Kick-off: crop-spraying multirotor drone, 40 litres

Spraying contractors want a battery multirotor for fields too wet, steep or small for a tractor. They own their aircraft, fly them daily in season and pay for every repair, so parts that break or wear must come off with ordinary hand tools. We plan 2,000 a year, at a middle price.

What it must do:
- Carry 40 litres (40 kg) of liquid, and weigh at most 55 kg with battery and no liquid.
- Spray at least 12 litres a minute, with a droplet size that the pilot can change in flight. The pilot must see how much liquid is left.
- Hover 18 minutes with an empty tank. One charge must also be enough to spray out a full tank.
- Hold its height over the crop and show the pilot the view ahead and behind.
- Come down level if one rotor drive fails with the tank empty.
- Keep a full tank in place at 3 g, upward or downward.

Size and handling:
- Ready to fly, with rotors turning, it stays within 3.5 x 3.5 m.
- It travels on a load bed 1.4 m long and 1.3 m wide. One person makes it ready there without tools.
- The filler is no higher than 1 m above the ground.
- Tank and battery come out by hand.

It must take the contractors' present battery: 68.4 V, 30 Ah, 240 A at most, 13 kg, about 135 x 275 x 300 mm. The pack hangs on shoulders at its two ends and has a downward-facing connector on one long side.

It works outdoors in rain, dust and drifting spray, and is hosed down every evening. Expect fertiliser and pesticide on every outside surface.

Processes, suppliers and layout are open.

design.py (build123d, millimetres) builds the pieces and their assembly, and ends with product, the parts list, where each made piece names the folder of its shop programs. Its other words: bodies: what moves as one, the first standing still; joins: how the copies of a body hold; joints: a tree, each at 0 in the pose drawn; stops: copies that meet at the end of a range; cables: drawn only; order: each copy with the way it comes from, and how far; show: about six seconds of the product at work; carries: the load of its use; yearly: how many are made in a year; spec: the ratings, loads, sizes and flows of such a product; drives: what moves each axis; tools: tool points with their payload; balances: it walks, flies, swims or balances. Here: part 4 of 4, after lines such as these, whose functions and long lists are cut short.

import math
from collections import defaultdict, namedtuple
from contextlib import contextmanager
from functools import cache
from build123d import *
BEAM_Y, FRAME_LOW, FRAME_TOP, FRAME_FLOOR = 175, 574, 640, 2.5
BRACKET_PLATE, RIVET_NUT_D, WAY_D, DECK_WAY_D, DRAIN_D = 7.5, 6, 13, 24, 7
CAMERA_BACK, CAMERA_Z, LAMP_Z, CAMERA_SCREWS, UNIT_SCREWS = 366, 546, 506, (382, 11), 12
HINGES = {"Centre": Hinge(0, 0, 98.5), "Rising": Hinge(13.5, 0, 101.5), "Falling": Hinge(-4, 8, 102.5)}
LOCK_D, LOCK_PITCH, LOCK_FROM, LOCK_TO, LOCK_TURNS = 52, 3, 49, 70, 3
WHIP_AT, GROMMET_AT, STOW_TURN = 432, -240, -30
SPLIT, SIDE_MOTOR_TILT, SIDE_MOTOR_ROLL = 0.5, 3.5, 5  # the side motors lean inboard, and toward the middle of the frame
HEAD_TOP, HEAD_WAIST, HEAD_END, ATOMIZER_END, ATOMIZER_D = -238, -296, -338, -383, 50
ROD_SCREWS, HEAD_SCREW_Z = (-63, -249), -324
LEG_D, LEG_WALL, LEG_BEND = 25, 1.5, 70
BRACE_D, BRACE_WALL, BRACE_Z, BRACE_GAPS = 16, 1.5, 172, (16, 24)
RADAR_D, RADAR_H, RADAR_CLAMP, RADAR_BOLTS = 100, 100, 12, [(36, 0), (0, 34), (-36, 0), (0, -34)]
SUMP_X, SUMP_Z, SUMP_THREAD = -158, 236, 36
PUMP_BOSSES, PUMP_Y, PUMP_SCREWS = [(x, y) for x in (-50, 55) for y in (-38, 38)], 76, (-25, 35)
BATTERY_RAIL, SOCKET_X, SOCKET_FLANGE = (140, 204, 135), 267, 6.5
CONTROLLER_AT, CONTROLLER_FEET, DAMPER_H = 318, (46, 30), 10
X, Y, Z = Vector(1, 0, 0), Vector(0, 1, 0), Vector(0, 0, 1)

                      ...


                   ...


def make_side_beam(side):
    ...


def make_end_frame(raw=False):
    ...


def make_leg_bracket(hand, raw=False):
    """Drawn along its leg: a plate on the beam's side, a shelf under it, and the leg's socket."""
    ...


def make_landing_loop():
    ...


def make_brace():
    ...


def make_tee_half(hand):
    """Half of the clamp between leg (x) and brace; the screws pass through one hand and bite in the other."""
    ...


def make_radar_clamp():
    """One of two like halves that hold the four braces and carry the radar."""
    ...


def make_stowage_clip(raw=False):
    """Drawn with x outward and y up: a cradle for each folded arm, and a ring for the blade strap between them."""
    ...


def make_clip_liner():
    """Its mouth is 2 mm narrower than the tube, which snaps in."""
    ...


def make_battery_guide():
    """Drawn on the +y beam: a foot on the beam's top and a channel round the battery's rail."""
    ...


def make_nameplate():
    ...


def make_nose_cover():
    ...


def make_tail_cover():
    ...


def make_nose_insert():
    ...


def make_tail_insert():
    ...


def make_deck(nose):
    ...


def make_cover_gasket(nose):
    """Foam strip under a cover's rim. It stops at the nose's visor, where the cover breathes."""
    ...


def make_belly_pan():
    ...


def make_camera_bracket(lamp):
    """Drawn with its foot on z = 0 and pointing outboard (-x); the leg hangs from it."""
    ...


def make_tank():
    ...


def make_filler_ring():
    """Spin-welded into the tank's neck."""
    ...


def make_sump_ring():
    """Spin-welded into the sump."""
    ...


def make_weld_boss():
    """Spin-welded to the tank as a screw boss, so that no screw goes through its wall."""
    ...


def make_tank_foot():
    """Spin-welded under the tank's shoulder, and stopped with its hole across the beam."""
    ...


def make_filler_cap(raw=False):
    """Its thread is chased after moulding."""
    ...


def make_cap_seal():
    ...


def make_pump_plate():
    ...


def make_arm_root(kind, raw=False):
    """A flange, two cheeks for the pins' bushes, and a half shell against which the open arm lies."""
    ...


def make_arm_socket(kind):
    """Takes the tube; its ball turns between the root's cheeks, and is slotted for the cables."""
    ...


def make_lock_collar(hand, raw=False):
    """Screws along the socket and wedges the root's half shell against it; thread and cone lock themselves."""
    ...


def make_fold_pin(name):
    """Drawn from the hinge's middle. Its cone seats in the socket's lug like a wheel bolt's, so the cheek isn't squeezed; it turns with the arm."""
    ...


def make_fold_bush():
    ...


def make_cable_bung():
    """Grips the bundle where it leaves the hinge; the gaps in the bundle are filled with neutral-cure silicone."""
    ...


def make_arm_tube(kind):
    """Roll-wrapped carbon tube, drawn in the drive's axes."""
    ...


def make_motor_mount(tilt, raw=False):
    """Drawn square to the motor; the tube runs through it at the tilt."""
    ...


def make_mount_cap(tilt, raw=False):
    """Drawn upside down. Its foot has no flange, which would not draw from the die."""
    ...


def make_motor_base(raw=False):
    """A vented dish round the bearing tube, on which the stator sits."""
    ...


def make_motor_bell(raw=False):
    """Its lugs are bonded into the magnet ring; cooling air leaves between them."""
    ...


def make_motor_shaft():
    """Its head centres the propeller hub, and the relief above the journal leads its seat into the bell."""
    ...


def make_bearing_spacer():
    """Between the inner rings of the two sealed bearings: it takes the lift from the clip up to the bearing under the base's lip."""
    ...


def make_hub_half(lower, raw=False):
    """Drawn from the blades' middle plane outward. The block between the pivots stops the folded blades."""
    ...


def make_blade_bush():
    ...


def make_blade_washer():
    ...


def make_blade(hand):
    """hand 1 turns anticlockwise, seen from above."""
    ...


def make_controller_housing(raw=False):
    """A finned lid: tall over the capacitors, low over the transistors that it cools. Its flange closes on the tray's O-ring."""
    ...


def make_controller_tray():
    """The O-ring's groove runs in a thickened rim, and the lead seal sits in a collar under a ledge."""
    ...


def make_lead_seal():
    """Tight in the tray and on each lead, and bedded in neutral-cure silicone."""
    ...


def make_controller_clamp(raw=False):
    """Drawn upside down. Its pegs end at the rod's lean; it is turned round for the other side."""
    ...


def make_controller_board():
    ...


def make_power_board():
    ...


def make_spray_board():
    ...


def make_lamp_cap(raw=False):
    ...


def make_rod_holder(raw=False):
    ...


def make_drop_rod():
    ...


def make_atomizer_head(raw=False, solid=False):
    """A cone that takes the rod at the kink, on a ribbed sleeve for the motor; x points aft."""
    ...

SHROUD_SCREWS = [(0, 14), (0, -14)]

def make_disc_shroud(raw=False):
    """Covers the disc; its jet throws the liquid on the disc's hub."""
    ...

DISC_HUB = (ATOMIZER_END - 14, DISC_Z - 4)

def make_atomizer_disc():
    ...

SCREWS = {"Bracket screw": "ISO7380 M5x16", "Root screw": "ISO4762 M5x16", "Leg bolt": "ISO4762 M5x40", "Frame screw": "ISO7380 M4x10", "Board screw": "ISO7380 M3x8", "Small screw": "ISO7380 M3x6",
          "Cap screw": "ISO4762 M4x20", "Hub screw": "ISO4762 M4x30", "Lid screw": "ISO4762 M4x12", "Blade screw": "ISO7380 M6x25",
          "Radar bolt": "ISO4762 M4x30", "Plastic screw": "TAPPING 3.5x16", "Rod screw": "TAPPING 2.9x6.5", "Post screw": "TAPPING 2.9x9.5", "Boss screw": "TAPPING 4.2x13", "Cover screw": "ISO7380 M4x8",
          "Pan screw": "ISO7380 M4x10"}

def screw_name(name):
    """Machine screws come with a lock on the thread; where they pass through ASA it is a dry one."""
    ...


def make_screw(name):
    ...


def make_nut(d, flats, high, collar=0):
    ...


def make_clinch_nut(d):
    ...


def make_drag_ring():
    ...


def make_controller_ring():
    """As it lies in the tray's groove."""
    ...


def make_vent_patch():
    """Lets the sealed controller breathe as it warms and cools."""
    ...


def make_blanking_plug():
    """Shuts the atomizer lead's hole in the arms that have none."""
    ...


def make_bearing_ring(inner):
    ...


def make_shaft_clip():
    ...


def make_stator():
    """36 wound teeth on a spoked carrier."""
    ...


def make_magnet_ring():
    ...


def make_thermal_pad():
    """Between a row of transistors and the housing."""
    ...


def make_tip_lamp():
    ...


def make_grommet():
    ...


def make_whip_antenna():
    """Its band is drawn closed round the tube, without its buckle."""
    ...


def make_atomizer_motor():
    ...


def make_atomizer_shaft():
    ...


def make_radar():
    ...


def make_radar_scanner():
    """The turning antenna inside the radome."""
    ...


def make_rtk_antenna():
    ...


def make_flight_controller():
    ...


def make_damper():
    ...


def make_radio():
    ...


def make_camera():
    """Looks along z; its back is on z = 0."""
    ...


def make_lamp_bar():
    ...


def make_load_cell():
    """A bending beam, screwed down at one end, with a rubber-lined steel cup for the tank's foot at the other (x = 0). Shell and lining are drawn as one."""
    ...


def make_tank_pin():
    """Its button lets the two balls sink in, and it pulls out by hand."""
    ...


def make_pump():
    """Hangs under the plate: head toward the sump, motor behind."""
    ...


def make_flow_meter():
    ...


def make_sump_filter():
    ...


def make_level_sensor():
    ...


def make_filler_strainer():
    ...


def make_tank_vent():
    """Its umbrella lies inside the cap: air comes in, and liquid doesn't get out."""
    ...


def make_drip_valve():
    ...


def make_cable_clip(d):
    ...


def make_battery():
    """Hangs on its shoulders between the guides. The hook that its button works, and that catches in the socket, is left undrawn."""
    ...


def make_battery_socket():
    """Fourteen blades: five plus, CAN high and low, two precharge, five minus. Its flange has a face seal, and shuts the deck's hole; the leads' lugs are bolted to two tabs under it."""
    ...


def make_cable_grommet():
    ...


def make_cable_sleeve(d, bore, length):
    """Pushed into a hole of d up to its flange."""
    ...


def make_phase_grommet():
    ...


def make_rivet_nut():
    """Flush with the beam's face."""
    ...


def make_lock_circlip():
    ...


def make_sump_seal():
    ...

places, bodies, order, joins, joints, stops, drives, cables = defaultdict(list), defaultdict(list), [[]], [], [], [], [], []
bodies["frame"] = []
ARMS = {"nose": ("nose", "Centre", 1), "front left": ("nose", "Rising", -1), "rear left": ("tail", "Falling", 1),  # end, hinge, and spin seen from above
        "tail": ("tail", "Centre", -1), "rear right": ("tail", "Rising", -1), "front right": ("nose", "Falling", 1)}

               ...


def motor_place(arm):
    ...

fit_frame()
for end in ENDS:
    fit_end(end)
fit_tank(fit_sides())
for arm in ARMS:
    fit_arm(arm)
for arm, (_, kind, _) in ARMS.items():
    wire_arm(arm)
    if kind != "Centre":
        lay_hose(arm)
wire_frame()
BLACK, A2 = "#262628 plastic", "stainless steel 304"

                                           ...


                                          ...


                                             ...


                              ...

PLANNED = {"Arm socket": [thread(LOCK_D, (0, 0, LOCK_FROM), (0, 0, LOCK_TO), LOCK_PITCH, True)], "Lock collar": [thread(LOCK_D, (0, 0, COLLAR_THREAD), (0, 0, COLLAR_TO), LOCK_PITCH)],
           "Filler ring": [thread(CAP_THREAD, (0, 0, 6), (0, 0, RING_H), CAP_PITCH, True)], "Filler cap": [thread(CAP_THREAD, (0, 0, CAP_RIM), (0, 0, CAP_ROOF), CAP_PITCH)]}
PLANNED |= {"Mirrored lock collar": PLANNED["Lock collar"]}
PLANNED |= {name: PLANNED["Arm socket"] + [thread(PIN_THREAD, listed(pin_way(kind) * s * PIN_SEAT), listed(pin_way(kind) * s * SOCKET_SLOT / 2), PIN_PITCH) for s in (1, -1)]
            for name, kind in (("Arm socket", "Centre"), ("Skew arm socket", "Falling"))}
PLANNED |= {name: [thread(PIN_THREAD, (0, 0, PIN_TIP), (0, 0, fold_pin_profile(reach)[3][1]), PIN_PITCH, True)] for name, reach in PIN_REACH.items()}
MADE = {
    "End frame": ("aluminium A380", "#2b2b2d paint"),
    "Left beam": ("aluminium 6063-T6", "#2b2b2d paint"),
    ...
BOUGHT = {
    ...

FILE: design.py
    "Atomizer motor": bought("sealed brushless atomizer motor with driver and Hall sensors, 68 V 150 W", 230, "#58585a paint", threads=[thread(3, (x, y, ATOMIZER_END), (x, y, ATOMIZER_END + 7)) for x, y in SHROUD_SCREWS]
                                     + [thread(3, (0, s * ATOMIZER_D / 2, HEAD_SCREW_Z), (0, s * (ATOMIZER_D / 2 - 7), HEAD_SCREW_Z)) for s in (1, -1)]),
    "Atomizer shaft": bought("sealed brushless atomizer motor with driver and Hall sensors, 68 V 150 W", 11, "stainless steel", threads=[thread(3, (0, 0, DISC_HUB[1]), (0, 0, DISC_HUB[1] + 8))]),
    "Radar": bought("rotating 24 GHz radar with motor and encoder, 12 V 12 W", 330, "#38383a plastic", threads=tapped(4, RADAR_BOLTS, 0, -9)),
    "Radar scanner": bought("rotating 24 GHz radar with motor and encoder, 12 V 12 W", 90, "green plastic"),
    "RTK antenna": bought("helical RTK antenna, M10 stud", 35, BLACK, threads=[{"male": True, "d": 10, "pitch": 1.5, "from": [0, 0, 0], "to": [0, 0, -10]}]),
    "Antenna nut": {"bought": "ISO4035 M10"},
    "Lock nut": {"bought": "ISO7040 M5", "material": A2, "finish": "blackened steel"},
    "Clinch nut": {"bought": "CLINCH M4"},
    "Small clinch nut": {"bought": "CLINCH M3"},
    "Flight controller": bought("flight controller with twin IMU, RTK receiver and CAN, 12 V 8 W, IP67", 240, "aluminium"),
    "Damper": bought("rubber bobbin mount 10 x 10, M3 stud and socket", 3, "black rubber", threads=[{**thread(3, (0, 0, 0), (0, 0, -5)), "male": True}, thread(3, (0, 0, DAMPER_H), (0, 0, DAMPER_H - 5))]),
    "Radio": bought("radio and video link 2.4 GHz, 12 V 6 W", 80, "aluminium"),
    "Camera": bought("FPV camera 12 V 2 W, IP67", 60, BLACK, threads=tapped(3, [(-UNIT_SCREWS, 0), (UNIT_SCREWS, 0)], 0, 7)),
    "Lamp bar": bought("twin LED floodlight 12 V 20 W, IP67", 190, BLACK),
    "Load cell": bought("beam load cell 50 kg with rubber-lined stainless cup, cross-drilled for a lift-off pin", 55, BLACK),
    "Tank pin": bought("ball-lock pin 5 x 27, stainless", 9, "blackened steel", material=A2),
    "Pump": bought("brushless plunger pump with driver and check valves, 68 V 100 W, 7 L/min", 520, BLACK, threads=tapped(4, [(x, 0) for x in PUMP_SCREWS], 0, -10)),
    "Flow meter": bought("two-channel electromagnetic flow meter with twin outlets and spring hose clamps that open by hand, 12 V", 110, BLACK, threads=tapped(4, [(-15, 0), (25, 0)], 0, -10)),
    "Sump filter": bought("sump strainer 100 mesh, M36x2, two 12 mm outlets", 50, BLACK, material="PP", threads=[thread(SUMP_THREAD, (0, 0, 3), (0, 0, 19.6), 2)]),
    "Level sensor": bought("capacitive level sensor 12 V", 10, BLACK),
    "Filler strainer": bought("filler basket strainer 82 mm, 50 mesh", 25, "white plastic", material="PP"),
    "Tank vent": bought("umbrella vent valve 20 mm", 1, "black rubber", material="rubber FKM"),
    "Drip valve": bought("anti-drip check valve 0.3 bar, M6 with sealing face, push-in for 8 mm hose", 4, BLACK, material="PP", threads=[thread(6, (0, 0, 0), (0, 0, -12), male=True)]),
    "Leg cable clip": bought("nylon cable clip 25 and 8", 3, BLACK, material="PA6", flexible=True),
    "Brace cable clip": bought("nylon cable clip 16 and 8", 2, BLACK, material="PA6", flexible=True),
    "Battery": bought("lithium battery 18S 68.4 V 30 Ah, 240 A, with protection board, thermistors, switch and latch", 13000, "#77777a plastic"),
    "Battery socket": bought("14-blade battery socket 80 V 240 A", 110, BLACK, threads=tapped(4, [(0, -44), (0, 44)], 0, SOCKET_FLANGE)),
}


def every(suffix, value, kinds=HINGES):
    return {f"{arm} {suffix}": value for arm, (_, kind, _) in ARMS.items() if kind in kinds}


def blades(angle): return every("blade 1", angle) | every("blade 2", angle)
def folds(*kinds): return {f"{arm} fold": HINGES[kind].fold for arm, (_, kind, _) in ARMS.items() if kind in kinds}


if __name__ == "__main__":
    assembly = Compound(children=[
        *[place * make_end_frame() for place in places["End frame"]],  # End frame
        *[place * make_side_beam(-1) for place in places["Left beam"]],  # Left beam
        *[place * make_side_beam(1) for place in places["Right beam"]],  # Right beam
        *[place * make_leg_bracket(1) for place in places["Leg bracket"]],  # Leg bracket
        *[place * make_leg_bracket(-1) for place in places["Mirrored leg bracket"]],  # Mirrored leg bracket
        *[place * make_landing_loop() for place in places["Landing loop"]],  # Landing loop
        *[place * make_brace() for place in places["Brace"]],  # Brace
        *[place * make_tee_half(1) for place in places["Tee front"]],  # Tee front
        *[place * make_tee_half(-1) for place in places["Tee back"]],  # Tee back
        *[place * make_radar_clamp() for place in places["Radar clamp"]],  # Radar clamp
        *[place * make_nameplate() for place in places["Nameplate"]],  # Nameplate
        *[place * make_stowage_clip() for place in places["Stowage clip"]],  # Stowage clip
        *[place * make_clip_liner() for place in places["Clip liner"]],  # Clip liner
        *[place * make_battery_guide() for place in places["Battery guide"]],  # Battery guide
        *[place * make_deck(True) for place in places["Nose deck"]],  # Nose deck
        *[place * make_deck(False) for place in places["Tail deck"]],  # Tail deck
        *[place * make_cover_gasket(True) for place in places["Nose gasket"]],  # Nose gasket
        *[place * make_cover_gasket(False) for place in places["Tail gasket"]],  # Tail gasket
        *[place * make_nose_cover() for place in places["Nose cover"]],  # Nose cover
        *[place * make_tail_cover() for place in places["Tail cover"]],  # Tail cover
        *[place * make_nose_insert() for place in places["Nose insert"]],  # Nose insert
        *[place * make_tail_insert() for place in places["Tail insert"]],  # Tail insert
        *[place * make_belly_pan() for place in places["Belly pan"]],  # Belly pan
        *[place * make_camera_bracket(True) for place in places["Lamp bracket"]],  # Lamp bracket
        *[place * make_camera_bracket(False) for place in places["Camera bracket"]],  # Camera bracket
        *[place * make_power_board() for place in places["Power board"]],  # Power board
        *[place * make_spray_board() for place in places["Spray board"]],  # Spray board
        *[place * make_controller_board() for place in places["Controller board"]],  # Controller board
        *[place * make_tank() for place in places["Tank"]],  # Tank
        *[place * make_weld_boss() for place in places["Weld boss"]],  # Weld boss
        *[place * make_tank_foot() for place in places["Tank foot"]],  # Tank foot
        *[place * make_filler_ring() for place in places["Filler ring"]],  # Filler ring
        *[place * make_sump_ring() for place in places["Sump ring"]],  # Sump ring
        *[place * make_filler_cap() for place in places["Filler cap"]],  # Filler cap
        *[place * make_cap_seal() for place in places["Cap seal"]],  # Cap seal
        *[place * make_sump_seal() for place in places["Sump seal"]],  # Sump seal
        *[place * make_pump_plate() for place in places["Pump plate"]],  # Pump plate
        *[place * make_arm_root("Centre") for place in places["Centre root"]],  # Centre root
        *[place * make_arm_root("Rising") for place in places["Rising root"]],  # Rising root
        *[place * make_arm_root("Falling") for place in places["Falling root"]],  # Falling root
        *[place * make_arm_socket("Centre") for place in places["Arm socket"]],  # Arm socket
        *[place * make_arm_socket("Falling") for place in places["Skew arm socket"]],  # Skew arm socket
        *[place * make_lock_collar(1) for place in places["Lock collar"]],  # Lock collar
        *[place * make_lock_collar(-1) for place in places["Mirrored lock collar"]],  # Mirrored lock collar
        *[place * make_fold_pin("Fold pin") for place in places["Fold pin"]],  # Fold pin
        *[place * make_fold_pin("Long fold pin") for place in places["Long fold pin"]],  # Long fold pin
        *[place * make_cable_bung() for place in places["Cable bung"]],  # Cable bung
        *[place * make_fold_bush() for place in places["Fold bush"]],  # Fold bush
        *[place * make_motor_mount(0) for place in places["Centre motor mount"]],  # Centre motor mount
        *[place * make_mount_cap(0) for place in places["Centre mount cap"]],  # Centre mount cap
        *[place * make_motor_mount(SIDE_MOTOR_TILT) for place in places["Side motor mount"]],  # Side motor mount
        *[place * make_mount_cap(SIDE_MOTOR_TILT) for place in places["Side mount cap"]],  # Side mount cap
        *[place * make_motor_base() for place in places["Motor base"]],  # Motor base
        *[place * make_motor_bell() for place in places["Motor bell"]],  # Motor bell
        *[place * make_motor_shaft() for place in places["Motor shaft"]],  # Motor shaft
        *[place * make_bearing_spacer() for place in places["Bearing spacer"]],  # Bearing spacer
        *[place * make_hub_half(True) for place in places["Hub base"]],  # Hub base
        *[place * make_hub_half(False) for place in places["Hub cap"]],  # Hub cap
        *[place * make_blade_bush() for place in places["Blade bush"]],  # Blade bush
        *[place * make_blade_washer() for place in places["Blade washer"]],  # Blade washer
        *[place * make_blade(1) for place in places["Anticlockwise blade"]],  # Anticlockwise blade
        *[place * make_blade(-1) for place in places["Clockwise blade"]],  # Clockwise blade
        *[place * make_controller_housing() for place in places["Controller housing"]],  # Controller housing
        *[place * make_controller_tray() for place in places["Controller tray"]],  # Controller tray
        *[place * make_lead_seal() for place in places["Lead seal"]],  # Lead seal
        *[place * make_controller_clamp() for place in places["Controller clamp"]],  # Controller clamp
        *[place * make_lamp_cap() for place in places["Lamp cap"]],  # Lamp cap
        *[place * make_rod_holder() for place in places["Rod holder"]],  # Rod holder
        *[place * make_drop_rod() for place in places["Drop rod"]],  # Drop rod
        *[place * make_atomizer_head() for place in places["Atomizer head"]],  # Atomizer head
        *[place * make_disc_shroud() for place in places["Disc shroud"]],  # Disc shroud
        *[place * make_atomizer_disc() for place in places["Atomizer disc"]],  # Atomizer disc
        *[place * make_arm_tube("Rising") for place in places["Rising arm tube"]],  # Rising arm tube
        *[place * make_arm_tube("Falling") for place in places["Falling arm tube"]],  # Falling arm tube
        *[place * make_arm_tube("Centre") for place in places["Centre arm tube"]],  # Centre arm tube
        *[place * make_stator() for place in places["Stator"]],  # Stator
        *[place * make_magnet_ring() for place in places["Magnet ring"]],  # Magnet ring
        *[place * make_bearing_ring(False) for place in places["Bearing outer ring"]],  # Bearing outer ring

        *[place * make_bearing_ring(True) for place in places["Bearing inner ring"]],  # Bearing inner ring
        *[place * make_shaft_clip() for place in places["Shaft clip"]],  # Shaft clip
        *[place * make_thermal_pad() for place in places["Thermal pad"]],  # Thermal pad
        *[place * make_tip_lamp() for place in places["Tip lamp"]],  # Tip lamp
        *[place * make_grommet() for place in places["Tube grommet"]],  # Tube grommet
        *[place * make_cable_grommet() for place in places["Cable grommet"]],  # Cable grommet
        *[place * make_cable_sleeve(WAY_D, 9, 4) for place in places["Frame sleeve"]],  # Frame sleeve
        *[place * make_cable_sleeve(DRAIN_D, 4, FRAME_FLOOR) for place in places["Lead sleeve"]],  # Lead sleeve
        *[place * make_cable_sleeve(DECK_WAY_D, 21, 3) for place in places["Deck sleeve"]],  # Deck sleeve
        *[place * make_phase_grommet() for place in places["Phase grommet"]],  # Phase grommet
        *[place * make_rivet_nut() for place in places["Rivet nut"]],  # Rivet nut
        *[place * make_lock_circlip() for place in places["Lock circlip"]],  # Lock circlip
        *[place * make_drag_ring() for place in places["Drag ring"]],  # Drag ring
        *[place * make_controller_ring() for place in places["Controller O-ring"]],  # Controller O-ring
        *[place * make_vent_patch() for place in places["Vent patch"]],  # Vent patch
        *[place * make_blanking_plug() for place in places["Blanking plug"]],  # Blanking plug
        *[place * make_whip_antenna() for place in places["Whip antenna"]],  # Whip antenna
        *[place * make_atomizer_motor() for place in places["Atomizer motor"]],  # Atomizer motor
        *[place * make_atomizer_shaft() for place in places["Atomizer shaft"]],  # Atomizer shaft
        *[place * make_radar() for place in places["Radar"]],  # Radar
        *[place * make_radar_scanner() for place in places["Radar scanner"]],  # Radar scanner
        *[place * make_rtk_antenna() for place in places["RTK antenna"]],  # RTK antenna
        *[place * make_nut(10, 16, 5) for place in places["Antenna nut"]],  # Antenna nut
        *[place * make_nut(5, 8, 4.7, 1.5) for place in places["Lock nut"]],  # Lock nut
        *[place * make_clinch_nut(4) for place in places["Clinch nut"]],  # Clinch nut
        *[place * make_clinch_nut(3) for place in places["Small clinch nut"]],  # Small clinch nut
        *[place * make_flight_controller() for place in places["Flight controller"]],  # Flight controller
        *[place * make_damper() for place in places["Damper"]],  # Damper
        *[place * make_radio() for place in places["Radio"]],  # Radio
        *[place * make_camera() for place in places["Camera"]],  # Camera
        *[place * make_lamp_bar() for place in places["Lamp bar"]],  # Lamp bar
        *[place * make_load_cell() for place in places["Load cell"]],  # Load cell
        *[place * make_tank_pin() for place in places["Tank pin"]],  # Tank pin
        *[place * make_pump() for place in places["Pump"]],  # Pump
        *[place * make_flow_meter() for place in places["Flow meter"]],  # Flow meter
        *[place * make_sump_filter() for place in places["Sump filter"]],  # Sump filter
        *[place * make_level_sensor() for place in places["Level sensor"]],  # Level sensor
        *[place * make_filler_strainer() for place in places["Filler strainer"]],  # Filler strainer
        *[place * make_tank_vent() for place in places["Tank vent"]],  # Tank vent
        *[place * make_drip_valve() for place in places["Drip valve"]],  # Drip valve
        *[place * make_cable_clip(LEG_D) for place in places["Leg cable clip"]],  # Leg cable clip
        *[place * make_cable_clip(BRACE_D) for place in places["Brace cable clip"]],  # Brace cable clip
        *[place * make_battery() for place in places["Battery"]],  # Battery
        *[place * make_battery_socket() for place in places["Battery socket"]],  # Battery socket
        *[place * make_screw("Bracket screw") for place in places["Bracket screw, thread lock"]],  # Bracket screw, thread lock
        *[place * make_screw("Root screw") for place in places["Root screw, thread lock"]],  # Root screw, thread lock
        *[place * make_screw("Leg bolt") for place in places["Leg bolt"]],  # Leg bolt
        *[place * make_screw("Frame screw") for place in places["Frame screw, thread lock"]],  # Frame screw, thread lock
        *[place * make_screw("Board screw") for place in places["Board screw, thread lock"]],  # Board screw, thread lock
        *[place * make_screw("Small screw") for place in places["Small screw, thread lock"]],  # Small screw, thread lock
        *[place * make_screw("Cap screw") for place in places["Cap screw, thread lock"]],  # Cap screw, thread lock
        *[place * make_screw("Hub screw") for place in places["Hub screw, thread lock"]],  # Hub screw, thread lock
        *[place * make_screw("Lid screw") for place in places["Lid screw, thread lock"]],  # Lid screw, thread lock
        *[place * make_screw("Blade screw") for place in places["Blade screw, thread lock"]],  # Blade screw, thread lock
        *[place * make_screw("Radar bolt") for place in places["Radar bolt, thread lock"]],  # Radar bolt, thread lock
        *[place * make_screw("Plastic screw") for place in places["Plastic screw"]],  # Plastic screw
        *[place * make_screw("Rod screw") for place in places["Rod screw"]],  # Rod screw
        *[place * make_screw("Post screw") for place in places["Post screw"]],  # Post screw
        *[place * make_screw("Boss screw") for place in places["Boss screw"]],  # Boss screw
        *[place * make_screw("Cover screw") for place in places["Cover screw, nylon patch lock"]],  # Cover screw, nylon patch lock
        *[place * make_screw("Pan screw") for place in places["Pan screw, nylon patch lock"]],  # Pan screw, nylon patch lock
    ])

product = {
    "name": "Six-rotor agricultural spraying drone, 40 L",
    "yearly": 2000,
    "pieces": {**{name: made(name, *words) | ({"threads": PLANNED[name]} if name in PLANNED else {}) for name, words in MADE.items()}, **BOUGHT,
               **{screw_name(name): {"bought": size, "material": A2, "finish": "blackened steel"} for name, size in SCREWS.items()}},
    "bodies": dict(bodies),
    "joins": joins,
    "joints": joints,
    "stops": stops,
    "drives": drives,
    "cables": cables,
    "order": order[0],
    "balances": True,
    "tools": [{"on": "Tank-1", "at": [-61, 0, 560], "payload_kg": 40}],
    "show": [{"move": blades(90), "seconds": 1},
             {"move": every("rotor", 1800) | every("disc", 3600, ("Rising", "Falling")) | {"radar scan": 1080}, "seconds": 3, "steady": True},
             {"move": blades(0) | every("lock", 360 * LOCK_TURNS) | every("rotor", 1800 + STOW_TURN, ("Rising", "Falling")), "seconds": 0.8},
             {"move": folds("Centre", "Falling"), "seconds": 1},
             {"move": folds("Rising"), "seconds": 1}],
    "carries": [{"on": ["Tank-1"], "newtons": 400}],
    "spec": {"grams": 47000, "size": [None, None, 830], "volts": 68.4, "watts": 6800, "run_hours": 0.3, "use": "outdoor, wet", "rpm": 3000,  # watts and hours: hovering empty
             "flows": [{"of": "water", "bar": 0, "in": [-61, 0, 560], "out": listed(point(Pos(SUMP_X, 0, SUMP_Z - 30) * Rot(0, 0, 50), 32, 0, 0)), "bore": 7}],  # tank to a pump's hose
             "loads": [{"on": f"Motor base-{k}", "newtons": 160, "way": listed(way(motor_place(arm), Z))} for k, arm in enumerate(ARMS, 1)]},  # lift at 95 kg
}
